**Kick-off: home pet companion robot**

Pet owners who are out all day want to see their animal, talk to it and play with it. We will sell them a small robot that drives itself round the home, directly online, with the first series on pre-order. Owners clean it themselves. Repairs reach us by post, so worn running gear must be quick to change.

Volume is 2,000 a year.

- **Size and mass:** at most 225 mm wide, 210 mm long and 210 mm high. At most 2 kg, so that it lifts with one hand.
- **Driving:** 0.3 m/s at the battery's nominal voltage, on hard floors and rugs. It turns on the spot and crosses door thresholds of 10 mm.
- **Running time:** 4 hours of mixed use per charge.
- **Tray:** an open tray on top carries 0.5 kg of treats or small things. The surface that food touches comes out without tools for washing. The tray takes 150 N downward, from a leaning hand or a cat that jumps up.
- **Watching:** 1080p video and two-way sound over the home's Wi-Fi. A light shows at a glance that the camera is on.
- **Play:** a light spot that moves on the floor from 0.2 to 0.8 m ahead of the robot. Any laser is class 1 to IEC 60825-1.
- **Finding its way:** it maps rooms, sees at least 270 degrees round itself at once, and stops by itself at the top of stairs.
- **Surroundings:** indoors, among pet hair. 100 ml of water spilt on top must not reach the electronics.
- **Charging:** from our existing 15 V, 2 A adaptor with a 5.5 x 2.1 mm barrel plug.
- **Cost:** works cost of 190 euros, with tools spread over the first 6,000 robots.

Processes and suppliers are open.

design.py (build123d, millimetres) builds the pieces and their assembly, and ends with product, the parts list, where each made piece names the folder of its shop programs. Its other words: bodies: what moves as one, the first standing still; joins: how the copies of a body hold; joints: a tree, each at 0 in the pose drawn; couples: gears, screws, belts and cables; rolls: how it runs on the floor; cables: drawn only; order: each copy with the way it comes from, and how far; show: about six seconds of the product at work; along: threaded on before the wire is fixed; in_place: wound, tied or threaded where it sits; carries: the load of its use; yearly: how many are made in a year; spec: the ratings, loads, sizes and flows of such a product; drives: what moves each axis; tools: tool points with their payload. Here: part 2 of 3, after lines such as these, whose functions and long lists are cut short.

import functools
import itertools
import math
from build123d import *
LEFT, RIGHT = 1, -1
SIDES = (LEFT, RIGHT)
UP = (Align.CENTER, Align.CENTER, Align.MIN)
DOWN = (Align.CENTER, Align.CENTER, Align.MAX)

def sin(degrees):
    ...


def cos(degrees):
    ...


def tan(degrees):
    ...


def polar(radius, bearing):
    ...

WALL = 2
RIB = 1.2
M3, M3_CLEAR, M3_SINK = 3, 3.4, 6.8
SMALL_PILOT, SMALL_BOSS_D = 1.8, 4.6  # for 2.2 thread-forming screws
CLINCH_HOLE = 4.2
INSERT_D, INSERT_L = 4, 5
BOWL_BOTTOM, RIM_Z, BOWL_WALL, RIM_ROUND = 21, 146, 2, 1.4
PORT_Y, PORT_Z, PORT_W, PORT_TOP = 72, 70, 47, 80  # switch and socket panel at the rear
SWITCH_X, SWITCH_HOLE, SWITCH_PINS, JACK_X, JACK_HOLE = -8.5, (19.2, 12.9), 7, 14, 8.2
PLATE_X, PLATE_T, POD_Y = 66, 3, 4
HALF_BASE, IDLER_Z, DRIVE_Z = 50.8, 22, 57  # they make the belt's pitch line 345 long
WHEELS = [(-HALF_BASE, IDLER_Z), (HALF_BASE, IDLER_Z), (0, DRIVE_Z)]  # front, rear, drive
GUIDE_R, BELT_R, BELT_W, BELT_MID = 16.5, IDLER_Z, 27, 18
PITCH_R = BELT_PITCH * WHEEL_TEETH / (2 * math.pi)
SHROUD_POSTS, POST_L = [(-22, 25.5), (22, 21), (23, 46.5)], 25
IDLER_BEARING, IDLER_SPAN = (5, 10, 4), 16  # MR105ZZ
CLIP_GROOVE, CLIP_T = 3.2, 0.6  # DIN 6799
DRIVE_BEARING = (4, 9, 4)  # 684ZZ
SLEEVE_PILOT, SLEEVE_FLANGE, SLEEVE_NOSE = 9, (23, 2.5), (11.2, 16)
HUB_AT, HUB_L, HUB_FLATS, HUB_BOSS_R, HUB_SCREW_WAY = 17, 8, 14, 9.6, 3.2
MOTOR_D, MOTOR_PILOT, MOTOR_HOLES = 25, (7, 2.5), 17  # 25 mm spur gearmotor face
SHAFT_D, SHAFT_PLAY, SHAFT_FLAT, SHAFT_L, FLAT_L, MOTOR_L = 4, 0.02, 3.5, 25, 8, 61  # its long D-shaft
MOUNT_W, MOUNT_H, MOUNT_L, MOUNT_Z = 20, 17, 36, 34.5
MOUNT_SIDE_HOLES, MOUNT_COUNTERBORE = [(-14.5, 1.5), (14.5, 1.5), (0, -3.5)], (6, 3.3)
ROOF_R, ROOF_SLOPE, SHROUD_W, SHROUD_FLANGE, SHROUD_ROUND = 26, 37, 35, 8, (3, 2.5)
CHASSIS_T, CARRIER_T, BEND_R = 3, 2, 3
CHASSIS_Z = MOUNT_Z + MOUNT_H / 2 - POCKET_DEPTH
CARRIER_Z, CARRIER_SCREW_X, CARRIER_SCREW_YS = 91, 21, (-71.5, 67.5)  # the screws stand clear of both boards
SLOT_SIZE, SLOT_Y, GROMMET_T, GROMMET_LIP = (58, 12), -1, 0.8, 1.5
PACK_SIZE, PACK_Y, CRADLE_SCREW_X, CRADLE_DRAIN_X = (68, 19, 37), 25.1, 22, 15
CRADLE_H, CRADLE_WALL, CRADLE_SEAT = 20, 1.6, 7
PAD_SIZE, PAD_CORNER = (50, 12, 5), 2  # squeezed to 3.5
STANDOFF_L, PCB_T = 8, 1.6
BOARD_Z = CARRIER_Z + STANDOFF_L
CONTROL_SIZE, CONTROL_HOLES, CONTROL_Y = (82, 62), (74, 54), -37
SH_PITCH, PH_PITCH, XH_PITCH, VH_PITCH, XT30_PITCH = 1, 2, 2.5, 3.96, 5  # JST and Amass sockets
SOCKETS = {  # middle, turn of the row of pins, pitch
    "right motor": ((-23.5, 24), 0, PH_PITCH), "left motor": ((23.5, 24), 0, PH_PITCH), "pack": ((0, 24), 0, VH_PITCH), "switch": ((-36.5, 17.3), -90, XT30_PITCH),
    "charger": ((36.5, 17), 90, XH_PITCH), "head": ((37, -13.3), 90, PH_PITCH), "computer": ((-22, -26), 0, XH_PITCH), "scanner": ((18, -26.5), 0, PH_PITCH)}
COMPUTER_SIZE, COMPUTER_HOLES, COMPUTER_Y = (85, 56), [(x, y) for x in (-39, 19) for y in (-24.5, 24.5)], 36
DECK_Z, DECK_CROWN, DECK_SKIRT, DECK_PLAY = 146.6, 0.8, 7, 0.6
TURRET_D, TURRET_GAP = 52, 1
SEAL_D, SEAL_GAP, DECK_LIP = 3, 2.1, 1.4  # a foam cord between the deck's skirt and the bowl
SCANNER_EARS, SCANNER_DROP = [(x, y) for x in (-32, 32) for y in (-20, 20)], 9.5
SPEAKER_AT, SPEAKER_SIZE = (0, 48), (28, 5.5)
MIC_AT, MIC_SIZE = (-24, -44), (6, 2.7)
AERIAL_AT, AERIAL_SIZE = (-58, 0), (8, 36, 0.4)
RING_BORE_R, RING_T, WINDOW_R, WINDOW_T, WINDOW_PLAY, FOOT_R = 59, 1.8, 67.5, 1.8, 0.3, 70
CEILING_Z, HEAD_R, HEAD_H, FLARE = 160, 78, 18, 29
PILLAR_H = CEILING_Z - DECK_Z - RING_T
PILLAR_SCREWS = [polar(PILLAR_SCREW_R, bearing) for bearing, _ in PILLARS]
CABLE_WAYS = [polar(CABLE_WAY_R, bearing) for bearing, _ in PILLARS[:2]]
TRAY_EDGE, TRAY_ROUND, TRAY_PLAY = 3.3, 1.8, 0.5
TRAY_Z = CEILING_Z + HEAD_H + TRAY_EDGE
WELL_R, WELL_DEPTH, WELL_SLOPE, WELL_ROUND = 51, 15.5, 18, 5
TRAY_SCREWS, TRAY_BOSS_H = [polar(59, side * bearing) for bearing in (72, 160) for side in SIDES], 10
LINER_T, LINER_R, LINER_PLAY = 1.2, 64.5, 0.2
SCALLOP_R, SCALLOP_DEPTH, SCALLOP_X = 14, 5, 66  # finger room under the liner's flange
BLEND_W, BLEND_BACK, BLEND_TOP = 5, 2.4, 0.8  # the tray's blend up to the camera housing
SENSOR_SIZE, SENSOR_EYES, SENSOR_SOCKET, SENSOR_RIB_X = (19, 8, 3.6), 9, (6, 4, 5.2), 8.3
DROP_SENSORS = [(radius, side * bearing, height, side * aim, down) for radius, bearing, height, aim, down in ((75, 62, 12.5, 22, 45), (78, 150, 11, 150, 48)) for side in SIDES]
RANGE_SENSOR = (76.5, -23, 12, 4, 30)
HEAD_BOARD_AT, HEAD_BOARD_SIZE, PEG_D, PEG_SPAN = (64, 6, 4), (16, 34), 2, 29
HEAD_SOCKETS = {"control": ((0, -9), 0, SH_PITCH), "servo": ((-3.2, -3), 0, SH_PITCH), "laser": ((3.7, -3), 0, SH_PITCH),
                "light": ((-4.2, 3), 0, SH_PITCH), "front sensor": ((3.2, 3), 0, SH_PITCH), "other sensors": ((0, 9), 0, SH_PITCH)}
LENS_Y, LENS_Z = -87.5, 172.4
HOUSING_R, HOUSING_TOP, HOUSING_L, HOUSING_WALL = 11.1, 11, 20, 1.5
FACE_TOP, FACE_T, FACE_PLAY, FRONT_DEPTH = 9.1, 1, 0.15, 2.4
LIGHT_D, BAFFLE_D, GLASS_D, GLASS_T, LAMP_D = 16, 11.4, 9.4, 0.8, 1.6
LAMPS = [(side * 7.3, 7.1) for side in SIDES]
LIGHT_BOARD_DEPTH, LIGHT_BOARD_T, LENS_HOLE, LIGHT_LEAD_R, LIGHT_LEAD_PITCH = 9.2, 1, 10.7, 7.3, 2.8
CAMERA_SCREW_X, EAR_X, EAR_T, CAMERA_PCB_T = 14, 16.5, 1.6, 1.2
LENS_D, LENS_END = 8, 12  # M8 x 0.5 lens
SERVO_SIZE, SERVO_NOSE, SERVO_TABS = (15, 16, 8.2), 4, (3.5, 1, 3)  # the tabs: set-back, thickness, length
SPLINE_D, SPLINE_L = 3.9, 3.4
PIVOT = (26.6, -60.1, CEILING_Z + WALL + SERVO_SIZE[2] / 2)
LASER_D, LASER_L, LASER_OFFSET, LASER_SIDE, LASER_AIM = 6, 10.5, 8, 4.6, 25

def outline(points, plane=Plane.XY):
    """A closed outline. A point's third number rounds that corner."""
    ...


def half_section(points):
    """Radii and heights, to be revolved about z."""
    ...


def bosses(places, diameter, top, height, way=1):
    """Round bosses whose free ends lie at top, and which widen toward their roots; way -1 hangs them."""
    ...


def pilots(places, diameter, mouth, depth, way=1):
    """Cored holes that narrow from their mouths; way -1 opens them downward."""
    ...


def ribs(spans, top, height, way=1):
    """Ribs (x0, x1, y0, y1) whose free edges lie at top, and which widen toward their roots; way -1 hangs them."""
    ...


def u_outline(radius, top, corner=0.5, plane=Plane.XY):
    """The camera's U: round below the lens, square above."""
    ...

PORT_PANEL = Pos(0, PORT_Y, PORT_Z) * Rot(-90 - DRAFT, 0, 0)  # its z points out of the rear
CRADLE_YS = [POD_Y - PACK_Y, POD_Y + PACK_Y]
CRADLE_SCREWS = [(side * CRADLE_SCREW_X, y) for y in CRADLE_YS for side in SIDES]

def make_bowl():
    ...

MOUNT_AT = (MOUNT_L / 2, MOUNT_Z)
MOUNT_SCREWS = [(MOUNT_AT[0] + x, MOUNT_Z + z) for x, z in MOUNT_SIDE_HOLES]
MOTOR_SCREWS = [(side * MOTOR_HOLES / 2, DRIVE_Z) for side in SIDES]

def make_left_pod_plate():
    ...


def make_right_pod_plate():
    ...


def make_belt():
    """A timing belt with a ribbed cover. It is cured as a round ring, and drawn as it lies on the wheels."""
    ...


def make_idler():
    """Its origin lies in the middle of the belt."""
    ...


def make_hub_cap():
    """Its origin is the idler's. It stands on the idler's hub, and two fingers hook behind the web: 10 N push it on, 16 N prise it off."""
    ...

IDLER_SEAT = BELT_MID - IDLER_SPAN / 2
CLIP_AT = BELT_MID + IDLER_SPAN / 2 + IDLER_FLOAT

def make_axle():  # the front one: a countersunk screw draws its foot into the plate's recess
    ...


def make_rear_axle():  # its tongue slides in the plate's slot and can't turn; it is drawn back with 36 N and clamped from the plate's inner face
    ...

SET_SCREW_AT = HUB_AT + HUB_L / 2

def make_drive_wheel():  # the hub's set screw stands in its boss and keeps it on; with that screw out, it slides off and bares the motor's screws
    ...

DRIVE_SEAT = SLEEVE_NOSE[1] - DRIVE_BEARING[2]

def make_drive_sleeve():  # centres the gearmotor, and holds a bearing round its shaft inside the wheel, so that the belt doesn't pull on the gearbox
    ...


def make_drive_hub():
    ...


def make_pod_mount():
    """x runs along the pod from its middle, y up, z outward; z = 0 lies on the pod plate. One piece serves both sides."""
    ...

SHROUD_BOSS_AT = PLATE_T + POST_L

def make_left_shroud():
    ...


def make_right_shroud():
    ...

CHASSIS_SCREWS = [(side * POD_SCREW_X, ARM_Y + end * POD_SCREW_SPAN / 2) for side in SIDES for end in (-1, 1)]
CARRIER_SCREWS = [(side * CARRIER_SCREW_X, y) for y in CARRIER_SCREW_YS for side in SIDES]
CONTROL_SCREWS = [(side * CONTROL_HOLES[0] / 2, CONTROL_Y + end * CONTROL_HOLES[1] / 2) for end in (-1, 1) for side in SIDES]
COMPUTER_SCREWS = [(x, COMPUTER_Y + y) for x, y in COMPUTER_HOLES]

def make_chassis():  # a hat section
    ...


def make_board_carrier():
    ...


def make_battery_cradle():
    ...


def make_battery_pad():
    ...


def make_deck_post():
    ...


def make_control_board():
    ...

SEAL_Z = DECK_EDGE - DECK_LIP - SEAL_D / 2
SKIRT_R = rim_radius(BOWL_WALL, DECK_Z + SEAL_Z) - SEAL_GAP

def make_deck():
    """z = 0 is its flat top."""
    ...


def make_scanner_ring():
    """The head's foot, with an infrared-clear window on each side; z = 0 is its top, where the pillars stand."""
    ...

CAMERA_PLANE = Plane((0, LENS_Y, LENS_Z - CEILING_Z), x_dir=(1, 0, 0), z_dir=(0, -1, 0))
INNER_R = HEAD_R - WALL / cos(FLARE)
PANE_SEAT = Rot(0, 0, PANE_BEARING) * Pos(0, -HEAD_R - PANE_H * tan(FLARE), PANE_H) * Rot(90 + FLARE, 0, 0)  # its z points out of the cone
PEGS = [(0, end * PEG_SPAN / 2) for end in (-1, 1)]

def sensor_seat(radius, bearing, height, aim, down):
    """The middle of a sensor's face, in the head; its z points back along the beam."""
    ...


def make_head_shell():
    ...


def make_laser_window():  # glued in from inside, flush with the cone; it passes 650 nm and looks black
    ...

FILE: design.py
def make_head_board():  # gathers the head's leads into one
    with BuildPart() as board:
        with BuildSketch():
            RectangleRounded(*HEAD_BOARD_SIZE, 2)
            with Locations(*PEGS):
                Circle(PEG_D / 2 + 0.15, mode=Mode.SUBTRACT)
        extrude(amount=PCB_T)
    return board.part


TRAY_R = HEAD_R + HEAD_H * tan(FLARE)
TRAY_SEAT = CEILING_Z + TRAY_BOSS_H - TRAY_Z


def well_line(inset):
    """The section of the tray's well from its middle to its lip, moved inward by inset."""
    radius = WELL_R - inset / cos(WELL_SLOPE)
    return [(0, inset - WELL_DEPTH), (radius + (inset - WELL_DEPTH) * tan(WELL_SLOPE), inset - WELL_DEPTH, WELL_ROUND - inset), (radius + inset * tan(WELL_SLOPE), inset, 3 + inset)]


def scallops(grow):
    """A hollow on each side of the tray, below its top."""
    with BuildPart() as hollows:
        with Locations(*[(side * SCALLOP_X, 0, SCALLOP_R - SCALLOP_DEPTH) for side in SIDES]):
            Sphere(SCALLOP_R + grow, rotation=(90, 0, 0))
        split(bisect_by=Plane.XY.offset(0.5 - grow), keep=Keep.BOTTOM)
    return hollows.part


def make_top_tray():
    """z = 0 is its top."""
    lip = INNER_R + (HEAD_H - 1.4) * tan(FLARE) - TRAY_PLAY
    with BuildPart() as tray:
        revolve(half_section([
            *well_line(0), (TRAY_R - 0.3, 0, TRAY_ROUND), (TRAY_R, -TRAY_EDGE), (TRAY_R - WALL, -TRAY_EDGE), (TRAY_R - WALL - 0.1, -WALL),
            (lip, -WALL), (lip - 0.05, -TRAY_EDGE - 1.4), (lip - RIB + 0.1, -TRAY_EDGE - 1.4), (lip - RIB, -WALL), *well_line(-WALL)[::-1]]), Axis.Z)
        # The top rises to the camera housing on three sides, which also keeps a spill out of the notch
        half, rear, rise = HOUSING_R + 0.35, LENS_Y + HOUSING_L + 0.15, LENS_Z + HOUSING_TOP - TRAY_Z
        with BuildPart(mode=Mode.PRIVATE) as blend:
            for z, side, back in ((0, BLEND_W, BLEND_BACK), (rise, BLEND_TOP, BLEND_TOP)):
                add(outline([(-half - side, -TRAY_R), (half + side, -TRAY_R), (half + side, rear + back, side + 0.5), (-half - side, rear + back, side + 0.5)], Plane.XY.offset(z)))
            loft(ruled=True)
            Cone(TRAY_R - TRAY_ROUND - 0.4, TRAY_R - TRAY_ROUND - 1.4, rise, align=UP, mode=Mode.INTERSECT)
        add(blend.part)
        with Locations((0, rear, 0)):
            Box(2 * half, 30, 12, align=(Align.CENTER, Align.MAX, Align.CENTER), mode=Mode.SUBTRACT)
        add(scallops(WALL))
        add(scallops(0), mode=Mode.SUBTRACT)
        # Screw wells under the liner, and two crossed ribs that hold the servo down
        add(bosses(TRAY_SCREWS, 9, TRAY_SEAT, -TRAY_SEAT - 1, way=-1))
        add(bosses(TRAY_SCREWS, 6.1, TRAY_SEAT + WALL, -TRAY_SEAT, way=-1), mode=Mode.SUBTRACT)
        with Locations(*TRAY_SCREWS):
            Hole(M3_CLEAR / 2)
        x, y, z = PIVOT
        x, y, drop = x + SERVO_SIZE[0] / 2, y - SERVO_NOSE + SERVO_SIZE[1] / 2, TRAY_Z - z - SERVO_SIZE[2] / 2
        add(ribs([(x - 5, x + 5, y - 0.5, y + 0.5), (x - 0.5, x + 0.5, y - 5, y + 5)], -drop, drop - 1, way=-1))
    return tray.part


def make_tray_liner():  # lifts out to be washed
    with BuildPart() as liner:
        revolve(half_section([*well_line(LINER_PLAY), (LINER_R, LINER_PLAY), (LINER_R, LINER_PLAY + LINER_T, 0.6), *well_line(LINER_PLAY + LINER_T)[::-1]]), Axis.Z)
    return liner.part


# Camera and laser

FACE_R = HOUSING_R - HOUSING_WALL
ROOM_TOP = FACE_TOP - 0.3


def make_camera_housing():
    """z = 0 is its front."""
    with BuildPart() as housing:
        extrude(u_outline(HOUSING_R, HOUSING_TOP, 1.2), amount=-HOUSING_L, taper=-0.55)
        fillet(housing.edges().group_by(Axis.Z)[-1], 0.5)
        # Ears, which take the camera's screws and drop into the head's slots
        floor, roof = CEILING_Z + WALL - LENS_Z, TRAY_Z - WALL - LENS_Z
        with Locations((0, (floor + roof) / 2, -HOUSING_L)):
            Box(2 * EAR_X, roof - floor, EAR_T, align=UP)
        screws = [(side * CAMERA_SCREW_X, 0) for side in SIDES]
        add(bosses(screws, SMALL_BOSS_D, 7.5 - HOUSING_L, 7))
        add(ribs([(side * (HOUSING_R - 0.5), side * CAMERA_SCREW_X, -1.5, 1.5) for side in SIDES], 7 - HOUSING_L, 6.5))
        add(pilots(screws, SMALL_PILOT, -HOUSING_L, 6.3, way=-1), mode=Mode.SUBTRACT)
        extrude(u_outline(FACE_R, FACE_TOP), amount=-FACE_T, mode=Mode.SUBTRACT)
        extrude(u_outline(FACE_R, ROOM_TOP, plane=Plane.XY.offset(-FRONT_DEPTH)), amount=-HOUSING_L, taper=-0.55, mode=Mode.SUBTRACT)
        Hole(LIGHT_D / 2 + 0.1)
        with Locations(*LAMPS):
            Cylinder(LAMP_D / 2 + 0.1, FRONT_DEPTH, align=DOWN, mode=Mode.SUBTRACT)
    return housing.part


def face_outline():
    with BuildSketch() as sketch:
        add(u_outline(FACE_R - FACE_PLAY, FACE_TOP - FACE_PLAY))
        Circle(LIGHT_D / 2 + FACE_PLAY, mode=Mode.SUBTRACT)
        with Locations(*LAMPS):
            Circle(LAMP_D / 2 + FACE_PLAY, mode=Mode.SUBTRACT)
    return sketch.sketch


def make_camera_face():
    with BuildPart() as face:
        extrude(face_outline(), amount=FACE_T)
    return face.part


LIGHT_POSTS = [(-8.5, 0), (8.5, 0), (-4, 7.6), (4, 7.6), (-4.3, -7.3), (4.3, -7.3)]
LIGHT_FLANGE_T = 1.2


def make_light_ring():
    """z = 0 is its front."""
    with BuildPart() as ring:
        extrude(u_outline(FACE_R - 0.15, ROOM_TOP - 0.15, plane=Plane.XY.offset(-FRONT_DEPTH)), amount=-LIGHT_FLANGE_T)
        Cylinder(LIGHT_D / 2, FRONT_DEPTH, align=DOWN)
        with Locations(*LAMPS):
            Cylinder(LAMP_D / 2, FRONT_DEPTH, align=DOWN)
        add(bosses(LIGHT_POSTS, 1.3, -LIGHT_BOARD_DEPTH, LIGHT_BOARD_DEPTH - FRONT_DEPTH - 0.5, way=-1))  # hold the LEDs back, for an even glow
        Hole(BAFFLE_D / 2 + 0.05)
    return ring.part


def make_lens_baffle():
    """The black ring between lens and light. It holds the glass, and runs back through the light board; z = 0 is its front."""
    outside, spigot, bore, seat = BAFFLE_D / 2, LENS_HOLE / 2 - 0.05, LENS_D / 2 + 0.2, GLASS_D / 2 + 0.05
    shoulder, end, floor = -LIGHT_BOARD_DEPTH, 0.2 - LENS_END, -GLASS_T - 0.1
    with BuildPart() as baffle:
        revolve(half_section([(seat, 0), (outside - 0.04, 0), (outside + 0.05, shoulder), (spigot, shoulder), (spigot - 0.03, end), (bore + 0.1, end), (bore, floor), (seat, floor)]), Axis.Z)
    return baffle.part


def light_board_outline():
    with BuildSketch() as sketch:
        add(u_outline(FACE_R - 0.15, ROOM_TOP - 0.15))
        Circle(LENS_HOLE / 2, mode=Mode.SUBTRACT)
    return sketch.sketch


def make_light_board():
    with BuildPart() as board:
        extrude(light_board_outline(), amount=LIGHT_BOARD_T)
    return board.part


HOLDER_L, HOLDER_WALL = 8, 1


def make_laser_holder():
    """z runs along the servo's spline, from its root; the laser points along x."""
    with BuildPart() as holder:
        add(bosses([(0, 0)], SPLINE_D + 2.8, 0.4, LASER_SIDE - 0.4, way=-1))
        add(ribs([(-1.5, 1.5, SPLINE_D / 2 + 0.5, LASER_OFFSET)], 2, LASER_SIDE - 2, way=-1))
        with Locations(Plane((0, LASER_OFFSET, LASER_SIDE), z_dir=(1, 0, 0))):
            Cylinder(LASER_D / 2 + HOLDER_WALL, HOLDER_L)
            Hole(LASER_D / 2 + 0.05)
        Cylinder(SPLINE_D / 2, SPLINE_L, align=UP, mode=Mode.SUBTRACT)  # plain: the horn screw clamps it to the spline, whose teeth aren't drawn
        Hole(0.9)
    return holder.part


# Bought parts

def make_screw(diameter, length, head_d, head_h, kind):
    """The origin is the middle of the face that bears on the work, or of a countersunk head's top."""
    r, head = diameter / 2, head_d / 2
    tip = [(0, -length), (0.1 * diameter, -length), (r, 0.8 * diameter - length)] if kind == "tapping" else [(0, -length), (r - 0.3, -length), (r, 0.3 - length)]
    tops = {"countersunk": [(r, r - head), (head, 0), (0, 0)], "set": [(r, 0), (0, 0)], "cap": [(r, 0), (head, 0), (head, head_h - 0.3), (head - 0.3, head_h), (0, head_h)],
            "button": [(r, 0), (head, 0), (head, 0.25), (0.8 * head, 0.65 * head_h), (0.42 * head, head_h), (0, head_h)]}
    top = tops.get(kind, [(r, 0), (head, 0), (head, 0.5 * head_h), (0.6 * head, head_h), (0, head_h)])
    with BuildPart() as screw:
        revolve(half_section(tip + top), Axis.Z)
        with BuildSketch(Plane.XY.offset(top[-1][1])):
            if kind in tops:
                RegularPolygon({"cap": 1.25, "set": 0.75}.get(kind, 1), 6, major_radius=False)
            else:
                Rectangle(head, 0.2 * diameter)
                Rectangle(0.2 * diameter, head)
        extrude(amount=-0.42 * diameter, mode=Mode.SUBTRACT)
    return screw.part


def make_ring(bore, outside, height, start=0.0):
    """A washer, an insert or one ring of a bearing."""
    with BuildPart() as ring:
        with Locations((0, 0, start)):
            Cylinder(outside / 2, height, align=UP)
        Hole(bore / 2)
    return ring.part


def make_e_clip():
    with BuildPart() as clip:
        add(make_ring(CLIP_GROOVE, 7, CLIP_T))
        Box(2.9, 4, CLIP_T, align=(Align.CENTER, Align.MIN, Align.MIN), mode=Mode.SUBTRACT)
    return clip.part


def make_clinch_nut():
    with BuildPart() as nut:
        revolve(half_section([(M3 / 2, -0.9), (CLINCH_HOLE / 2, -0.9), (CLINCH_HOLE / 2, 0), (3.15, 0), (3.15, 1.5), (M3 / 2, 1.5)]), Axis.Z)
    return nut.part


def make_grommet():
    """Edging round the carrier's slot; z = 0 is the carrier's underside."""
    with BuildPart() as grommet:
        with BuildSketch(Plane.XY.offset(-GROMMET_T)):
            SlotOverall(*[size + 2 * GROMMET_LIP for size in SLOT_SIZE])
            SlotOverall(*[size - 2 * GROMMET_T for size in SLOT_SIZE], mode=Mode.SUBTRACT)
        extrude(amount=CARRIER_T + 2 * GROMMET_T)
        with BuildSketch():
            Rectangle(*[2 * size for size in SLOT_SIZE])
            SlotOverall(*SLOT_SIZE, mode=Mode.SUBTRACT)
        extrude(amount=CARRIER_T, mode=Mode.SUBTRACT)
    return grommet.part


def make_shroud_post():
    with BuildPart() as post:
        with BuildSketch():
            RegularPolygon(2.5, 6, major_radius=False)
        extrude(amount=POST_L)
        Cylinder(M3 / 2, POST_L + INSERT_L, align=UP)
        Cylinder(M3 / 2, 7, align=UP, mode=Mode.SUBTRACT)
    return post.part


def make_gearmotor():
    """Gearbox, motor and encoder behind the face at z = 0."""
    r, pilot = MOTOR_D / 2, MOTOR_PILOT[0] / 2
    with BuildPart() as motor:
        revolve(half_section([(0, -4), (SHAFT_D / 2 + 0.02, -4), (SHAFT_D / 2 + 0.02, MOTOR_PILOT[1]), (pilot, MOTOR_PILOT[1]), (pilot, 0), (r, 0, 0.5), (r, -21), (r - 0.3, -21), (r - 0.3, -52, 1),
                              (4, -52), (4, -54), (r - 0.5, -54), (r - 0.5, -55.6), (5, -55.6), (5, -MOTOR_L + 1), (0, -MOTOR_L + 1)]), Axis.Z)
        with Locations((0, 8, -55.6)):
            Box(14, 4.5, MOTOR_L - 55.6, align=DOWN)
        with GridLocations(MOTOR_HOLES, 0, 2, 1):
            Cylinder(M3 / 2, 6, align=DOWN, mode=Mode.SUBTRACT)
    return motor.part


def make_gearmotor_shaft():
    r = (SHAFT_D - SHAFT_PLAY) / 2
    with BuildPart() as shaft:
        revolve(half_section([(0, -3.9), (r, -3.9), (r, SHAFT_L - 0.4), (r - 0.4, SHAFT_L), (0, SHAFT_L)]), Axis.Z)
        with Locations((0, SHAFT_FLAT - SHAFT_D / 2, SHAFT_L)):
            Box(SHAFT_D, 1, FLAT_L, align=(Align.CENTER, Align.MIN, Align.MAX), mode=Mode.SUBTRACT)
    return shaft.part


def make_battery_pack():
    with BuildPart() as pack:
        Box(*PACK_SIZE, align=UP)
        fillet(pack.edges().filter_by(Axis.X), 7)
    return pack.part


def make_computer():
    with BuildPart() as computer:
        with BuildSketch():
            RectangleRounded(*COMPUTER_SIZE, 3)
            with Locations(*COMPUTER_HOLES):
                Circle(1.35, mode=Mode.SUBTRACT)
        extrude(amount=PCB_T)
        for x, y, size in ((34, -17.5, (17, 16, 13.5)), (34, 1, (17, 13, 15.5)), (34, 19, (17, 13, 15.5)), (-10, -24.5, (51, 5, 8.5)), (-12, 2, (16, 16, 2.5)), (-8, 23, (15, 10, 6)), (-31, 24, (8, 6, 3)), (-37, 0, (5, 16, 6))):
            with Locations((x, y, PCB_T)):
                Box(*size, align=UP)
        with Locations((-12, 2, PCB_T)):
            with GridLocations(3, 0, 6, 1):
                Box(1, 16, 10, align=UP)
    return computer.part


SCANNER_Z = DECK_Z - SCANNER_DROP
TURRET_FOOT = SCANNER_DROP - 1


def make_scanner_base():
    """z = 0 is the top of its ears."""
    with BuildPart() as base:
        revolve(half_section([(0, -13), (30, -13, 2), (30, 2, 1), (23, 2), (23, TURRET_FOOT - 0.5), (10, TURRET_FOOT - 0.5), (10, 2), (0, 2)]), Axis.Z)
        with BuildSketch():
            for x, y in SCANNER_EARS:
                SlotCenterPoint((0.8 * x, 0.8 * y), (x, y), 8)
            SlotCenterPoint((0, -30), (0, -42), 24)
            with Locations(*SCANNER_EARS):
                Circle(1.6, mode=Mode.SUBTRACT)
        extrude(amount=-2)
        with Locations((0, -42, 0)):
            Cylinder(11, 17, align=DOWN)
    return base.part


def make_scanner_turret():
    top = CEILING_Z - TURRET_GAP - SCANNER_Z
    with BuildPart() as turret:
        revolve(half_section([(0, 2.2), (9.97, 2.2), (9.97, TURRET_FOOT), (TURRET_D / 2, TURRET_FOOT), (TURRET_D / 2, top, 1), (0, top)]), Axis.Z)
        with Locations(*[Plane((x, TURRET_D / 2, top - 5), z_dir=(0, 1, 0)) for x in (-9, 9)]):
            Cylinder(3, 5, align=DOWN, mode=Mode.SUBTRACT)  # laser and receiver
    return turret.part


def make_camera():
    """z = 0 is the front of the housing."""
    with BuildPart() as camera:
        revolve(half_section([(0, -1.3), (2.5, -1.9), (3.3, -1.5), (LENS_D / 2, -1.5), (LENS_D / 2, -LENS_END), (0, -LENS_END)]), Axis.Z)
        with Locations((0, 0, -HOUSING_L)):
            Box(13, 13, HOUSING_L - LENS_END, align=UP)
            Box(2 * EAR_X, 13, CAMERA_PCB_T, align=DOWN)
            Box(9, 5, CAMERA_PCB_T + 3, align=DOWN)
        with GridLocations(2 * CAMERA_SCREW_X, 0, 2, 1):
            Hole(1.2)
    return camera.part


def make_disc(diameter, height):
    """The lens window, the microphone or the laser."""
    with BuildPart() as disc:
        Cylinder(diameter / 2, height, align=UP)
    return disc.part


def make_speaker():
    """z = 0 is its gasket."""
    r, depth = SPEAKER_SIZE[0] / 2, SPEAKER_SIZE[1]
    with BuildPart() as speaker:
        revolve(half_section([(0, -1.2), (r - 2, -0.8), (r - 2, 0), (r, 0), (r, -2.5), (8, -3.2), (8, -depth), (0, -depth)]), Axis.Z)
    return speaker.part


def make_aerial():
    with BuildPart() as aerial:
        Box(*AERIAL_SIZE, align=DOWN)
    return aerial.part


def make_sensor():
    """A drop or range sensor. It looks down from z = 0, and has a socket for the lead in and one for the lead on."""
    with BuildPart() as sensor:
        Box(*SENSOR_SIZE, align=UP)
        with GridLocations(SENSOR_EYES, 0, 2, 1):
            Box(*SENSOR_SOCKET, align=UP)
            Cylinder(2.5, 0.5, align=UP, mode=Mode.SUBTRACT)
    return sensor.part


def make_deck_seal():
    """Drawn round, as it is before the bowl squeezes it by 30%."""
    with BuildPart() as seal:
        Torus(SKIRT_R + SEAL_D / 2, SEAL_D / 2)
    return seal.part


def make_servo():
    """z runs along its spline, from the top of its case."""
    height, length, width = SERVO_SIZE
    with BuildPart() as servo:
        with Locations((SERVO_NOSE - length / 2, 0, 0)):
            Box(length, width, height, align=DOWN)
            with Locations((0, 0, -SERVO_TABS[0])):
                Box(length + 2 * SERVO_TABS[2], width, SERVO_TABS[1], align=DOWN)
        Cylinder(SPLINE_D / 2 + 0.03, 3, align=DOWN, mode=Mode.SUBTRACT)
    return servo.part


def make_servo_spline():
    with BuildPart() as spline:
        with Locations((0, 0, SPLINE_L)):
            Cylinder(SPLINE_D / 2, SPLINE_L + 2.9, align=DOWN)
            Cylinder(0.8, 4, align=DOWN, mode=Mode.SUBTRACT)
    return spline.part


def make_switch():
    with BuildPart() as switch:
        Box(19, 12.7, 11, align=DOWN)
        with GridLocations(SWITCH_PINS, 0, 2, 1):
            Box(0.8, 4.8, 17.1, align=DOWN)
        Box(21, 15, 2, align=UP)
        extrude(outline([(-8.3, 2), (8.3, 2), (8.3, 5.1), (-8.3, 3)], Plane.XZ), amount=5, both=True)
        for side in SIDES:
            extrude(outline([(side * 9.5, -BOWL_WALL - 0.05), (side * 10.1, -BOWL_WALL - 0.05), (side * 9.5, -7)], Plane.XZ), amount=2.5, both=True)
    return switch.part


def make_jack():
    with BuildPart() as jack:
        revolve(half_section([(0, -13), (3.25, -13), (3.25, -8), (4, -8), (4, 0), (5, 0), (5, 2), (2.8, 2), (2.8, -7), (1, -7), (1, 0), (0, 0)]), Axis.Z)
    return jack.part


def make_nut(diameter, across_flats, height):
    with BuildPart() as nut:
        with BuildSketch():
            RegularPolygon(across_flats / 2, 6, major_radius=False)
            Circle(diameter / 2, mode=Mode.SUBTRACT)
        extrude(amount=height)
    return nut.part


# Places

FLIP, IN_HEAD = Rot(180, 0, 0), Pos(0, 0, CEILING_Z)


def in_pod(side, point=(0, 0), out=0.0):
    """A place in a pod: point is rearward and up, out counts from the plate's inner face; z points outward."""
    return Location(Plane((side * (PLATE_X + out), POD_Y + point[0], point[1]), x_dir=(0, side, 0), z_dir=(side, 0, 0)))


def in_mesh(side, wheel):
    """An idler's place, turned so that the belt's teeth lie in its grooves."""
    run = math.copysign(math.dist(wheel, WHEELS[2]), side * wheel[0])
    return in_pod(side, wheel, BELT_MID) * Rot(0, 0, math.degrees(run / PITCH_R))


def in_camera(depth, x=0.0):
    return IN_HEAD * Location(CAMERA_PLANE) * Pos(x, 0, -depth)


SERVO_PLACE = Location(Plane(PIVOT, x_dir=(0, -1, 0), z_dir=(-1, 0, 0)))
LASER_PLACE = SERVO_PLACE * Rot(0, 0, -LASER_AIM)
IDLERS = [(side, wheel) for side in SIDES for wheel in WHEELS[:2]]
IDLER_BEARINGS = [in_pod(side, wheel, out) for side, wheel in IDLERS for out in (IDLER_SEAT, IDLER_SEAT + IDLER_SPAN - IDLER_BEARING[2])]
POSTS = [(side, post) for side in SIDES for post in SHROUD_POSTS]

if __name__ == "__main__":
    belt, idler, hub_cap, axle, rear_axle, drive_wheel = make_belt(), make_idler(), make_hub_cap(), make_axle(), make_rear_axle(), make_drive_wheel()
    sleeve, hub, mount, shroud_post = make_drive_sleeve(), make_drive_hub(), make_pod_mount(), make_shroud_post()
    cradle, pad, deck_post, pack, sensor = make_battery_cradle(), make_battery_pad(), make_deck_post(), make_battery_pack(), make_sensor()
    gearmotor, shaft, clip, clinch_nut = make_gearmotor(), make_gearmotor_shaft(), make_e_clip(), make_clinch_nut()
    idler_inner, idler_outer = make_ring(IDLER_BEARING[0], 6.6, IDLER_BEARING[2]), make_ring(6.7, *IDLER_BEARING[1:])
    drive_inner, drive_outer = make_ring(DRIVE_BEARING[0], 5.6, DRIVE_BEARING[2]), make_ring(5.7, *DRIVE_BEARING[1:])
    insert, washer = make_ring(M3, INSERT_D, INSERT_L, -INSERT_L), make_ring(3.2, 9, 0.8)
    board_standoff, computer_standoff = make_ring(M3, CLINCH_HOLE, STANDOFF_L), make_ring(2.5, CLINCH_HOLE, STANDOFF_L)
    sunk_8, sunk_10 = (make_screw(M3, length, 6.7, 0, "countersunk") for length in (8, 10))
    pan_6, pan_8, pan_12 = (make_screw(M3, length, 5.6, 2.4, "pan") for length in (6, 8, 12))
    cap_10, cap_16 = (make_screw(M3, length, 5.5, 3, "cap") for length in (10, 16))
    set_8, button_8, pan_small = make_screw(M3, 8, M3, 0, "set"), make_screw(M3, 8, 5.7, 1.65, "button"), make_screw(2.5, 6, 5, 2.1, "pan")
    tapping_9, tapping_13, tapping_small = make_screw(2.9, 9.5, 5.5, 2.4, "tapping"), make_screw(2.9, 13, 5.5, 2.4, "tapping"), make_screw(2.2, 6.5, 4.2, 1.8, "tapping")
    assembly = Compound(children=[
        Location((0, 0, 0)) * make_bowl(),  # Bowl-1
        PORT_PANEL * Pos(SWITCH_X, 0) * make_switch(),  # Power switch-1
        PORT_PANEL * Pos(JACK_X, 0) * make_jack(),  # Charging socket-1
        PORT_PANEL * Pos(JACK_X, 0, -BOWL_WALL) * FLIP * make_nut(8, 13, 4),  # Socket nut-1
        Location((0, 0, CHASSIS_Z)) * make_chassis(),  # Chassis-1
        *[Pos(x, y, CARRIER_Z - CHASSIS_T) * FLIP * clinch_nut for x, y in CARRIER_SCREWS],  # Clinch nut
        *[Pos(x, y, CHASSIS_Z + CHASSIS_T) * clinch_nut for x, y in CHASSIS_SCREWS],  # Pod nut
        *[Pos(0, y, CHASSIS_Z + CHASSIS_T) * cradle for y in CRADLE_YS],  # Battery cradle
        *[Pos(x, y, CHASSIS_Z + CHASSIS_T + WALL) * tapping_13 for x, y in CRADLE_SCREWS],  # Bowl screw
        *[Pos(0, y, CHASSIS_Z + CHASSIS_T + CRADLE_SEAT) * pack for y in CRADLE_YS],  # Battery pack
        *[Pos(x, y, MOUNT_Z - MOUNT_H / 2 + MOUNT_COUNTERBORE[1]) * FLIP * cap_16 for x, y in CHASSIS_SCREWS],  # Pod screw
        in_pod(LEFT) * make_left_pod_plate(),  # Left pod plate-1
        in_pod(RIGHT) * make_right_pod_plate(),  # Right pod plate-1
        in_pod(LEFT, WHEELS[0]) * Rot(0, 0, ROOF_SLOPE) * make_left_shroud(),  # Left shroud-1
        in_pod(RIGHT, WHEELS[0]) * Rot(0, 0, -ROOF_SLOPE) * make_right_shroud(),  # Right shroud-1
        *[in_pod(side, out=BELT_MID) * belt for side in SIDES],  # Belt
        *[in_pod(side, MOUNT_AT) * mount for side in SIDES],  # Pod mount
        *[in_pod(side, hole, PLATE_T) * sunk_10 for side in SIDES for hole in MOUNT_SCREWS],  # Mount screw
        *[in_pod(side, WHEELS[0]) * axle for side in SIDES],  # Axle
        *[in_pod(side, WHEELS[1]) * rear_axle for side in SIDES],  # Rear axle
        *[in_pod(side, WHEELS[0]) * FLIP * sunk_8 for side in SIDES],  # Front axle screw
        *[in_pod(side, WHEELS[1]) * FLIP * washer for side in SIDES],  # Rear axle washer
        *[in_pod(side, WHEELS[1], -0.8) * FLIP * button_8 for side in SIDES],  # Rear axle screw
        *[in_mesh(side, wheel) * idler for side, wheel in IDLERS],  # Idler
        *[place * idler_inner for place in IDLER_BEARINGS],  # Idler bearing inner
        *[place * idler_outer for place in IDLER_BEARINGS],  # Idler bearing outer
        *[in_pod(side, wheel, CLIP_AT) * clip for side, wheel in IDLERS],  # Axle clip
        *[in_mesh(side, wheel) * hub_cap for side, wheel in IDLERS],  # Hub cap
        *[in_pod(side, WHEELS[2]) * gearmotor for side in SIDES],  # Gearmotor
        *[in_pod(side, WHEELS[2]) * shaft for side in SIDES],  # Gearmotor shaft
        *[in_pod(side, WHEELS[2]) * sleeve for side in SIDES],  # Drive sleeve
        *[in_pod(side, hole, PLATE_T + SLEEVE_FLANGE[1]) * cap_10 for side in SIDES for hole in MOTOR_SCREWS],  # Motor screw
        *[in_pod(side, WHEELS[2], BELT_MID) * drive_wheel for side in SIDES],  # Drive wheel
        *[in_pod(side, WHEELS[2], DRIVE_SEAT) * drive_inner for side in SIDES],  # Drive bearing inner
        *[in_pod(side, WHEELS[2], DRIVE_SEAT) * drive_outer for side in SIDES],  # Drive bearing outer
        *[in_pod(side, WHEELS[2], HUB_AT) * hub for side in SIDES],  # Drive hub
        *[in_pod(side, (0, DRIVE_Z + SHAFT_FLAT - SHAFT_D / 2 + 8), SET_SCREW_AT) * Rot(-90, 0, 0) * set_8 for side in SIDES],  # Hub screw
        *[in_pod(side, post, SHROUD_BOSS_AT) * FLIP * insert for side, post in POSTS],  # Shroud insert
        *[in_pod(side, post, PLATE_T) * shroud_post for side, post in POSTS],  # Shroud post
        *[in_pod(side, post) * FLIP * sunk_8 for side, post in POSTS],  # Shroud screw
        Location((0, 0, CARRIER_Z)) * make_board_carrier(),  # Board carrier-1
        Location((0, SLOT_Y, CARRIER_Z)) * make_grommet(),  # Grommet-1
        *[Pos(0, y, CARRIER_Z - PAD_SIZE[2]) * pad for y in CRADLE_YS],  # Battery pad
        *[Pos(x, y, CARRIER_Z) * board_standoff for x, y in CONTROL_SCREWS],  # Board standoff
        *[Pos(x, y, CARRIER_Z) * computer_standoff for x, y in COMPUTER_SCREWS],  # Computer standoff
        *[Pos(x, y, CARRIER_Z + CARRIER_T) * deck_post for x, y in PILLAR_SCREWS],  # Deck post
        *[Pos(x, y, CARRIER_Z) * FLIP * pan_8 for x, y in PILLAR_SCREWS],  # Post screw
        *[Pos(x, y, CARRIER_Z + CARRIER_T) * pan_8 for x, y in CARRIER_SCREWS],  # Carrier screw
        Location((0, CONTROL_Y, BOARD_Z)) * make_control_board(),  # Control board-1
        *[Pos(x, y, BOARD_Z + PCB_T) * pan_6 for x, y in CONTROL_SCREWS],  # Board screw
        Location((0, COMPUTER_Y, BOARD_Z)) * make_computer(),  # Computer-1
        *[Pos(x, y, BOARD_Z + PCB_T) * pan_small for x, y in COMPUTER_SCREWS],  # Computer screw
        Location((0, 0, DECK_Z)) * make_deck(),  # Deck-1
        Location((0, 0, DECK_Z + SEAL_Z)) * make_deck_seal(),  # Deck seal-1
        Location((0, 0, SCANNER_Z)) * make_scanner_base(),  # Scanner base-1
        Location((0, 0, SCANNER_Z)) * make_scanner_turret(),  # Scanner turret-1
        *[Pos(x, y, SCANNER_Z - 2) * FLIP * tapping_9 for x, y in SCANNER_EARS],  # Scanner screw
        Location((*SPEAKER_AT, DECK_Z - WALL)) * make_speaker(),  # Speaker-1
        Location((*MIC_AT, DECK_Z - WALL - MIC_SIZE[1])) * make_disc(*MIC_SIZE),  # Microphone-1
        Location((*AERIAL_AT, DECK_Z - WALL)) * make_aerial(),  # Aerial-1
        Location((0, 0, DECK_Z + RING_T)) * make_scanner_ring(),  # Scanner ring-1
        IN_HEAD * make_head_shell(),  # Head shell-1
        IN_HEAD * PANE_SEAT * make_laser_window(),  # Laser window-1
        IN_HEAD * Pos(*HEAD_BOARD_AT) * make_head_board(),  # Head board-1
        *[IN_HEAD * sensor_seat(*seat) * sensor for seat in DROP_SENSORS],  # Drop sensor
        IN_HEAD * sensor_seat(*RANGE_SENSOR) * sensor,  # Range sensor-1
        *[Pos(x, y, CEILING_Z - PILLAR_H + WALL) * pan_12 for x, y in PILLAR_SCREWS],  # Pillar screw
        in_camera(0) * make_camera_housing(),  # Camera housing-1
        in_camera(FACE_T) * make_camera_face(),  # Camera face-1
        in_camera(0) * make_light_ring(),  # Light ring-1
        in_camera(0) * make_lens_baffle(),  # Lens baffle-1
        in_camera(GLASS_T + 0.1) * make_disc(GLASS_D, GLASS_T),  # Lens window-1
        in_camera(LIGHT_BOARD_DEPTH + LIGHT_BOARD_T) * make_light_board(),  # Light board-1
        in_camera(0) * make_camera(),  # Camera-1
        *[in_camera(HOUSING_L + CAMERA_PCB_T, side * CAMERA_SCREW_X) * FLIP * tapping_small for side in SIDES],  # Camera screw
        SERVO_PLACE * make_servo(),  # Servo-1
        LASER_PLACE * make_servo_spline(),  # Servo spline-1
        LASER_PLACE * make_laser_holder(),  # Laser holder-1
        LASER_PLACE * Pos(0, 0, LASER_SIDE) * make_screw(1.6, 4, 3.2, 1.3, "pan"),  # Horn screw-1
        LASER_PLACE * Pos(-HOLDER_L / 2, LASER_OFFSET, LASER_SIDE) * Rot(0, 90, 0) * make_disc(LASER_D, LASER_L),  # Laser-1
        Location((0, 0, TRAY_Z)) * make_top_tray(),  # Top tray-1
        *[Pos(x, y, TRAY_Z + TRAY_SEAT + WALL) * tapping_9 for x, y in TRAY_SCREWS],  # Tray screw
        Location((0, 0, TRAY_Z - LINER_PLAY)) * make_tray_liner(),  # Tray liner-1
    ])


def copies(name, *numbers):
    return [f"{name}-{number}" for number in numbers]


def every(name, count):
    return copies(name, *range(1, count + 1))


def of_pod(side, name, count=1):
    """That pod's copies of a piece of which each pod has count."""
    first = 1 if side == LEFT else count + 1
    return copies(name, *range(first, first + count))


def made(name, material, finish, **more):
    return {name: {"folder": name.lower().replace(" ", "_"), "material": material, "finish": finish, **more}}


def unit(name, finish, grams, material="ABS", **more):
    return {"bought": name, "finish": finish, "material": material, "grams": grams, **more}


def thread(male, diameter, pitch, start, end):
    return {"male": male, "d": diameter, "pitch": pitch, "from": list(start), "to": list(end)}


def put(names, way, travel):
    return {"put": [names] if isinstance(names, str) else names, "from": list(way), "travel": travel}


ABOVE, BELOW, AHEAD, BEHIND = (0, 0, 1), (0, 0, -1), (0, -1, 0), (0, 1, 0)
SIDE_NAME = {LEFT: "left", RIGHT: "right"}
HEAD_FITTINGS = [*every("Drop sensor", 4), "Range sensor-1", "Head board-1"]
IDLER_NAMES = [f"{SIDE_NAME[side]} {end} idler" for side in SIDES for end in ("front", "rear")]

def pod_steps(side):
    """One pod, built aside on its plate."""
    out, back, name = (side, 0, 0), (-side, 0, 0), SIDE_NAME[side]
    plate, shroud = f"{name.title()} pod plate-1", f"{name.title()} shroud-1"

    def its(piece, count=1):
        return of_pod(side, piece, count)

    def idler_group(n):
        rings = [[f"Idler bearing {ring}-{number}" for ring in ("inner", "outer")] for number in (2 * n - 1, 2 * n)]
        return {"group": f"{IDLER_NAMES[n - 1]} wheel", "steps": [{"put": [f"Idler-{n}"]}, put(rings[0], back, 12), put(rings[1], out, 20)]}

    idlers = (1, 2) if side == LEFT else (3, 4)
    return [
        *[idler_group(n) for n in idlers],
        {"group": f"{name} sleeve", "steps": [{"put": its("Drive sleeve")}, put(its("Drive bearing inner") + its("Drive bearing outer"), out, 10)]},
        {"group": f"{name} drive wheel", "steps": [{"put": its("Drive wheel")}, put(its("Drive hub"), back, 25)]},
        {"group": f"{name} shroud", "steps": [{"put": [shroud]}, put(its("Shroud insert", 3), back, 40), put(its("Shroud post", 3), back, 40)]},
        {"group": f"{name} pod", "steps": [
            {"put": [plate]}, put(its("Pod mount"), back, 20), put(its("Mount screw", 3), out, 20),
            put(its("Axle") + its("Rear axle"), out, 20), put(its("Front axle screw"), back, 20), put(its("Rear axle washer"), back, 10), put(its("Rear axle screw"), back, 20),
            put(f"@{name} sleeve", out, 20), put(its("Gearmotor") + its("Gearmotor shaft"), back, 50), put(its("Motor screw", 2), out, 35),
            put(f"@{name} drive wheel", out, 35), put(its("Hub screw"), ABOVE, 25),
            *[put(f"@{IDLER_NAMES[n - 1]} wheel", out, 30) for n in idlers],
            {"put": its("Axle clip", 2), "path": [[0, 0, -6], [side * 15, 0, 0]]},
            {"put": its("Belt"), "in_place": "opened"},  # it is endless: laid over the wheels with the rear axle forward, which is then drawn back and clamped
            put(its("Hub cap", 2), out, 25),
            {"put": [f"@{name} shroud"], "path": [[0, 0, 6.5], [side * 45, 0, 0]]}, put(its("Shroud screw", 3), back, 20)]}]


def pod_joins(side):
    def its(piece, count=1):
        return of_pod(side, piece, count)

    return [*[[insert, f"{SIDE_NAME[side].title()} shroud-1", "press"] for insert in its("Shroud insert", 3)],  # knurled, and set in hot
            [*its("Drive hub"), *its("Drive wheel"), "press"], [*its("Drive bearing outer"), *its("Drive sleeve"), "press"]]


WHITE, BLACK, ALUMINIUM = "#f2f3f5 plastic", "#15161a plastic", "aluminium"
GEARMOTOR = "DC gear motor 25 mm 7.4 V 2 A, 45:1, 150 rpm, with Hall encoder and 4 x 25 D-shaft"
SCANNER = "360 degree laser range scanner 5 V 1.5 W with motor and angle encoder"
SERVO = "nano servo 5 V 0.05 N m"
SENSOR = "infrared triangulating distance sensor 3.3 V 26 mA, 40 to 500 mm, I2C with a stored address"
IDLER_BEARING_NAME = "ball bearing MR105ZZ 5 x 10 x 4"
TRACK_RATED, TRACK_STALL, TRACK_RPM = 0.12, 0.5, 150  # N m at the drive wheel; 150 rpm is 0.3 m/s
STALL_AMPS, BRIDGE_AMPS = 2, 1.3  # the bridges limit the current, and with it the peak torque


def headings(first, points, last):
    """The way that a wire runs at each of its points: along first at its start, and along last at its end."""
    ways = [((b - a).normalized() * (c - b).length + (c - b).normalized() * (b - a).length).normalized() for a, b, c in zip(points, points[1:], points[2:])]
    return [Vector(first).normalized(), *ways, Vector(last).normalized()]


def lead(diameter, cores, first, points, plug=None, across=(1, 0, 0), pitch=0.0, body="frame", last=BELOW):
    """Wires of those finishes, side by side, that start pitch apart along across; their start rides on body.
    With plug, they go on down to the pins of that socket of the control board or the head board."""
    points, across = [Vector(point) for point in [*points, *([socket(plug)] if plug else [])]], Vector(across)
    ways, rows = headings(first, points, last), []
    for way in ways:
        across = (across - way * across.dot(way)).normalized()
        rows.append(across)
    _, turn, plug_pitch = (SOCKETS | HEAD_SOCKETS)[plug] if plug else (None, 0, 0)
    pins = Vector(cos(turn), sin(turn), 0) if plug else across
    twist = math.atan2(across.cross(pins).dot(ways[-1]), across.dot(pins))
    runs = [0, *itertools.accumulate((b - a).length for a, b in zip(points, points[1:]))]
    steps = []
    for way, row, run in zip(ways, rows, runs):
        apart = max(diameter + 0.05, pitch * (1 - run / LEAD_FAN), plug_pitch * (1 - (runs[-1] - run) / LEAD_FAN))
        steps.append((row * math.cos(twist * run / runs[-1]) + way.cross(row) * math.sin(twist * run / runs[-1])) * apart)
    wires = []
    for k, finish in enumerate(cores):
        path = [point + step * (k - (len(cores) - 1) / 2) for point, step in zip(points, steps)]
        through = [["frame" if n else body, list(point), list(way)] for n, (point, way) in enumerate(zip(path, headings(first, path, last)))]
        wires.append({"d": diameter, "finish": finish, "through": through})
    return wires


def socket(name, height=0):
    """A point above that socket of the control board or the head board."""
    sockets, board = (SOCKETS, Vector(0, CONTROL_Y, BOARD_Z)) if name in SOCKETS else (HEAD_SOCKETS, Vector(HEAD_BOARD_AT) + IN_HEAD.position)
    return tuple(board + Vector(*sockets[name][0], PCB_T + height))


def over_socket(name, height, way=-1):
    """The turn with which a lead leaves a socket of the head board at that height, toward the front or, with way 1, the rear."""
    return [Vector(socket(name, height - LEAD_BEND * (1 - sin(turn)))) + Vector(0, way * LEAD_BEND * (1 - cos(turn)), 0) for turn in (0, 45, 90)]


def sensor_port(seat, end):
    """The socket at that end of a sensor, the way out of it, and its row of pins."""
    plane = Plane(IN_HEAD * sensor_seat(*seat))
    return plane.from_local_coords((end * SENSOR_EYES / 2, 0, SENSOR_SOCKET[2])), plane.z_dir, plane.x_dir


def sensor_lead(start, points, plug=None, goal=None):
    """Four wires from a sensor's socket to the head board, or to the next sensor's."""
    at, way, row = sensor_port(*start)
    if plug:
        return lead(0.6, QUAD, way, [at, *points], plug, row)
    end, out, _ = sensor_port(*goal)
    return lead(0.6, QUAD, way, [at, *points, end], across=row, last=-out)


def arch_to(name, foot, height):
    """A half circle from an upright run at foot over to a point above a socket."""
    start, end = Vector(*foot, socket(name, height)[2]), Vector(socket(name, height))
    middle, half = (start + end) / 2, (end - start) / 2
    return [middle - half * cos(turn) + Vector(0, 0, half.length * sin(turn)) for turn in range(0, 181, 45)]


def down_pillar(side):
    """From the head through a front pillar and the deck's collar."""
    return [(*CABLE_WAYS[SIDES.index(side)], z) for z in (CEILING_Z, DECK_Z + 6, DECK_Z, DECK_Z - 6, DECK_Z - 12)]


def coil(centre, radius, start, sweep, side):
    """A service loop that sinks as it turns from the bearing start: clockwise from above on the left, and mirrored on the right."""
    high, low = COIL_HEIGHTS
    return [(side * (centre[0] + polar(radius, start - turn)[0]), centre[1] + polar(radius, start - turn)[1], high + (low - high) * turn / sweep) for turn in range(0, sweep + 1, 45)]


def on_computer(x, y, height):
    return x, COMPUTER_Y + y, BOARD_Z + PCB_T + height


RED, DARK, YELLOW, GREY = "red plastic", "black plastic", "yellow plastic", "grey plastic"
PAIR, TRIPLE, QUAD = (RED, DARK), (RED, YELLOW, DARK), (RED, YELLOW, GREY, DARK)
COIL_HEIGHTS, HEAD_COIL, SIDE_COIL = (129, 118), (26, -54), (57, 12)  # the loops let the deck be plugged in beside the bowl
LEAD_FAN, LEAD_BEND = 30, 3.2  # the length over which wires spread to their pins; their radius over the head board
LEFT_FRONT, RIGHT_FRONT, LEFT_REAR, RIGHT_REAR = DROP_SENSORS
LASER_TAIL = (LASER_PLACE * Pos(-HOLDER_L / 2, LASER_OFFSET, LASER_SIDE)).position

# Electrics
# Pack rail, 7.4 V, 6.3 A fuse at the plug: one 2S2P pack in two linked halves, with one protection board and a thermistor (20 AWG, VH plug).
#   An LT3652 charges it with 1.5 A to 8.4 V from a 15 V 2 A adaptor, behind a fuse, a surge diode and a reverse diode.
#   It works with the rocker off, ends the charge by its timer after 7 hours, and holds off while the thermistor reads under 0 or over 40 C.
# Drive rail, 7.4 V, 4 A peak: the pack rail through the rocker switch (18 AWG, XT30 plug), which is also the stop and cuts every drive.
#   Each gearmotor has a DRV8251A bridge, with its own dead time and thermal cut-out, which limits the current to 1.3 A, reports it, and brakes by shorting.
#   The six-core lead also carries the encoder to a timer of the STM32, which an MCP1703 feeds from this rail.
# System rail: the drive rail, or the adaptor while that is plugged in, so that the computer doesn't load the charge.
# 5 V rail, 3 A: a TPS5430 converter on the system rail, which runs only while the STM32 enables it.
#   Computer 0.6 A with the serial link; scanner 0.3 A with its data and motor control; servo 0.3 A with its pulse;
#   laser 20 mA, and light board 60 mA with the camera's 160 mA, each switched by a MOSFET in its 5 V line. The camera has no other supply.
# 3.3 V rail, 0.2 A: an AMS1117. Gyro, encoders, and on I2C the range sensor and four drop sensors.
#   These watch the floor 150 ahead of each track, 145 behind it, and 20 or more outside it.
#   One eight-core lead takes 5 V, 3.3 V, I2C, the servo's pulse and the two switches up to the head board.
# The STM32 ramps the drives. It stops them at a drop, after 0.3 s at the current limit, when the computer has been silent for 0.3 s, and while the adaptor is in.
#   Under 6.4 V it has the computer shut down, and turns the 5 V rail off.
# The computer reads the camera (USB, without its 5 V), and serves the speaker, the microphone and the aerial.
LEADS = [
    # The bight in each motor's lead lets its pod be drawn out until the plug shows.
    *[lead(1, (RED, DARK, YELLOW, GREY, "blue plastic", "white plastic"), ABOVE,
           [(side * 8, POD_Y, 67.3), *[(side * x, y, z) for x, y, z in ((9.5, 4, 71), (14, 4, 73), (24, 4, 72.5), (33, 4, 72), (37.5, 3.6, 73.8), (39.5, 3.1, 78.3), (37.5, 2.6, 82.8), (33, 1.7, 84.6), (27, 0.6, 85), (22, -0.4, 87.3), (20, SLOT_Y, 92))],
            *arch_to(f"{SIDE_NAME[side]} motor", (side * 20, SLOT_Y), 9)], f"{SIDE_NAME[side]} motor", (0, -side, 0)) for side in SIDES],
    lead(1.5, TRIPLE, BEHIND, [(0, CRADLE_YS[0] + PACK_SIZE[1] / 2, 74), (0, -5, 76.5), (0, -0.5, 83), (0, 1, 92), *arch_to("pack", (0, 1), 12)], "pack"),
    lead(1.5, TRIPLE, BEHIND, [(-29.5, CRADLE_YS[0] + PACK_SIZE[1] / 2, 78.5), (-29.5, CRADLE_YS[1] - PACK_SIZE[1] / 2, 78.5)], last=BEHIND),  # links the pack's halves
    lead(1.6, (RED, RED), AHEAD, [(SWITCH_X, 55.2, PORT_Z), (-8.3, 50.9, 71.3), (-8.7, 48, 75.5), (-11, 47.6, 80), (-19.4, 49.6, 83.7), (-30, 49.5, 81), (-41, 44, 78.5), (-46, 30, 78), (-49, 10, 80), (-56, -4, 85),
                                 (-58, -10, 96), *arch_to("switch", (-58, -10), 12)], "switch", pitch=SWITCH_PINS),
    lead(1.3, PAIR, AHEAD, [(JACK_X, 59, PORT_Z), (16.5, 53, PORT_Z), (24, 50.5, 70.5), (38, 46, 73), (46, 30, 78), (49, 10, 80), (56, -4, 85), (58, -10, 96), *arch_to("charger", (58, -10), 9)], "charger", ABOVE, 3),
    lead(1.2, QUAD, ABOVE, [on_computer(-14, -24.5, 8.5), (-14, 9, 115), (-13.5, 2, 117.5), (-13.5, -20, 114), (-15, -40, 112), (-19, -52, 113.5), (-21.5, -59.5, 112.3), socket("computer", 6)], "computer", pitch=2.54),
    lead(0.9, (RED, YELLOW, GREY, "blue plastic", DARK), AHEAD, [(0, -53, 132), (-3, -60, 131.5), *coil((0, -73), 9, 90, 495, RIGHT), (11, -71, 115.5), (16, -66, 112.5), socket("scanner", 6)], "scanner"),
    lead(0.6, 2 * QUAD, ABOVE, [socket("control"), *over_socket("control", 6.5), (64, -12, 169.5), (63.5, -19.5, 166.5), (59, -25, 165.5), (52, -27.8, 166), (46, -33, 166.5), (42.6, -38.8, 164.5),
                                *down_pillar(LEFT), (40, -44, 130.5), *coil(HEAD_COIL, 12, 90, 270, LEFT), (34, -43.5, 116), socket("head", 8)], "head", pitch=SH_PITCH),
    lead(0.7, (DARK, RED, YELLOW), BEHIND, [(39, -48.1, 166.5), (40.5, -43, 167.5), (45, -35.5, 170.3), (51.5, -28.5, 170.8), (58.5, -25, 170.5), (62.5, -19, 171), (61.5, -9, 173), *over_socket("servo", 7.5)[::-1]], "servo"),
    lead(0.7, PAIR, (0, cos(LASER_AIM), sin(LASER_AIM)), [LASER_TAIL, (23.5, -54.5, 176.5), (31, -48.5, 176), (38, -43.5, 175), (46, -35.5, 173.5), (53, -28.5, 173), (61, -25.5, 172.5), (66.5, -19, 171.5), (67.7, -9, 172),
                                                         *over_socket("laser", 6.5)[::-1]], "laser", body="pointer"),
    lead(0.7, PAIR, BEHIND, [(0, LENS_Y + LIGHT_BOARD_DEPTH + LIGHT_BOARD_T, LENS_Z - LIGHT_LEAD_R), (0, -72, 164.7), (1, -65, 164.3), (8, -57, 164), (20, -47.5, 164.5), (33, -39, 165), (42.5, -28, 164.5), (49, -16, 164.5),
                             (53, -4, 167), (56.5, 2, 171), *over_socket("light", 6.5)[::-1]], "light", pitch=LIGHT_LEAD_PITCH),
    lead(0.7, PAIR, BEHIND, [(8, LENS_Y + LIGHT_BOARD_DEPTH + LIGHT_BOARD_T, LENS_Z), (8, LENS_Y + HOUSING_L, LENS_Z)], across=ABOVE, pitch=1.4, last=BEHIND),  # stiff wires that take the light's switched 5 V on to the camera, soldered from behind
    sensor_lead((LEFT_FRONT, 1), [(68.3, -27, 177.4), (68.3, -20, 176), (68, -10, 174), (67.4, 0, 173.4), *over_socket("front sensor", 7.6)[::-1]], "front sensor"),
    sensor_lead((LEFT_REAR, -1), [(40.5, 59, 176.6), (45, 51, 175), (55, 38, 173), (62.5, 25, 172), *over_socket("other sensors", 6.5, 1)[::-1]], "other sensors"),
    sensor_lead((LEFT_REAR, 1), [(30.5, 64, 176.8), (22, 64.5, 175.5), (0, 68, 172), (-22, 64.5, 175.5), (-30.5, 64, 176.8)], goal=(RIGHT_REAR, -1)),
    sensor_lead((RIGHT_REAR, 1), [(-40.5, 59, 176.6), (-45, 51, 175), (-56, 36, 171), (-66, 14, 168), (-69, -8, 170), (-68.5, -20, 175.5), (-68.3, -27, 177.4)], goal=(RIGHT_FRONT, -1)),
    sensor_lead((RIGHT_FRONT, 1), [(-58.5, -30.5, 177.2), (-53, -30.5, 177), (-48, -38, 177), (-41, -51, 177), (-35.5, -60.5, 176.5)], goal=(RANGE_SENSOR, -1)),
    lead(2.6, (GREY,), (-1, 0, 0), [(-4.5, -64.4, LENS_Z), (-14, -61.5, LENS_Z), (-26, -52, 172.5), (-34.9, -46, 171.2), (-40.2, -41.6, 166), *down_pillar(RIGHT)[:-2], (-41.4, -39.4, 141.3), (-41.4, -35.6, 134.2),
                                    (-42, -28.9, 130.9), (-43.6, -19.7, 130), (-44.5, -8, 130), *coil(SIDE_COIL, 12, 270, 675, RIGHT), (-42.5, 18, 117.5), (-39.5, 28, 117.7), (-37.7, 36.5, 114.6), on_computer(-37, 4, 6)], across=ABOVE),  # USB, three cores: data and ground
    lead(0.9, PAIR, BELOW, [(*SPEAKER_AT, DECK_Z - WALL - SPEAKER_SIZE[1]), (0.8, 48.3, 134.5), (4.5, 50, 130.5), *coil((-3, 62), 11, -45, 585, RIGHT), (-8, 58, 114), on_computer(-8, 23, 6)], pitch=6),
    lead(0.7, PAIR, BELOW, [(*MIC_AT, DECK_Z - WALL - MIC_SIZE[1]), (-27, -45, 134), *coil(HEAD_COIL, 9, 90, 540, RIGHT), (-19.5, -44, 116.3), (-28, -30, 114), (-31.5, -12, 113), (-34, 12, 114), (-36.5, 28, 113), on_computer(-37, -4, 6)], pitch=2),
    lead(1.1, (DARK,), BELOW, [(*AERIAL_AT, DECK_Z - WALL - AERIAL_SIZE[2]), (-57.1, 3.7, 137.2), (-46, 27, 135), (-34, 44, 132), *coil((33, 61), 10, 270, 720, RIGHT), (-27.2, 66.4, 116.2), (-30.7, 65.7, 113.9), (-32.2, 60.8, 108.7), on_computer(-31, 24, 3)]),  # coaxial
]

product = {
    "name": "Home pet companion robot",
    "yearly": 2000,
    "pieces": {
        **made("Bowl", "PC-ABS", WHITE),
        **made("Deck", "ABS", BLACK),
        **made("Scanner ring", "PC", BLACK),
        **made("Head shell", "PC", BLACK),
        **made("Laser window", "acrylic", "#191418 plastic"),
        **made("Top tray", "ABS", WHITE),
        **made("Tray liner", "PP", WHITE),
        **made("Camera housing", "ABS", WHITE),
        **made("Camera face", "acrylic", BLACK),
        **made("Light ring", "acrylic", "#cfeaff plastic"),
        **made("Lens baffle", "ABS", BLACK),
        **made("Laser holder", "ABS", BLACK),
        **made("Left shroud", "PC-ABS", WHITE),
        **made("Right shroud", "PC-ABS", WHITE),
        **made("Idler", "acetal (POM)", "#e4e6ea plastic"),
        **made("Hub cap", "acetal (POM)", "#e4e6ea plastic"),
        **made("Drive wheel", "acetal (POM)", "#2a2c31 plastic"),
        **made("Left pod plate", "aluminium 6061-T6", ALUMINIUM),
        **made("Right pod plate", "aluminium 6061-T6", ALUMINIUM),
        **made("Pod mount", "aluminium 6061-T6", ALUMINIUM),
        **made("Axle", "stainless steel 303", "stainless steel"),
        **made("Rear axle", "stainless steel 303", "stainless steel"),
        **made("Drive sleeve", "aluminium 6061-T6", ALUMINIUM),
        **made("Drive hub", "aluminium 6061-T6", ALUMINIUM),
        **made("Chassis", "aluminium 5052-H32", ALUMINIUM),
        **made("Board carrier", "aluminium 5052-H32", ALUMINIUM),
        **made("Deck post", "aluminium 6061-T6", ALUMINIUM),
        **made("Battery cradle", "ABS V0", BLACK),
        **made("Battery pad", "foam", "dark grey foam"),
        **made("Control board", "FR4", "green plastic"),
        **made("Light board", "FR4", "white plastic"),
        **made("Head board", "FR4", "green plastic"),
        "Belt": unit("endless timing belt HTD 345-3M, 27 wide, aramid cord, with ribbed EPDM cover and two edge guides", "#33373f rubber", 42, "rubber EPDM"),
        "Gearmotor": unit(GEARMOTOR, "zinc steel", 98.5, "steel", threads=[thread(False, M3, 0.5, (side * MOTOR_HOLES / 2, 0, 0), (side * MOTOR_HOLES / 2, 0, -6)) for side in SIDES]),
        "Gearmotor shaft": unit(GEARMOTOR, "steel", 2.8, "steel"),
        "Idler bearing inner": unit(IDLER_BEARING_NAME, "steel", 0.4, "steel"),
        "Idler bearing outer": unit(IDLER_BEARING_NAME, "steel", 0.9, "steel"),
        "Drive bearing inner": {"bought": "BEARING 684"},
        "Drive bearing outer": {"bought": "BEARING 684"},
        "Battery pack": unit("half of a 2S2P lithium-ion saddle pack, 18650, 7.4 V, 3400 mAh a half, with protection board and thermistor", "blue plastic", 103, "PVC"),
        "Computer": unit("single-board computer 5 V 3 W, quad core, with heat sink, Wi-Fi, audio codec and 2 W amplifier", "green plastic", 48, "FR4"),
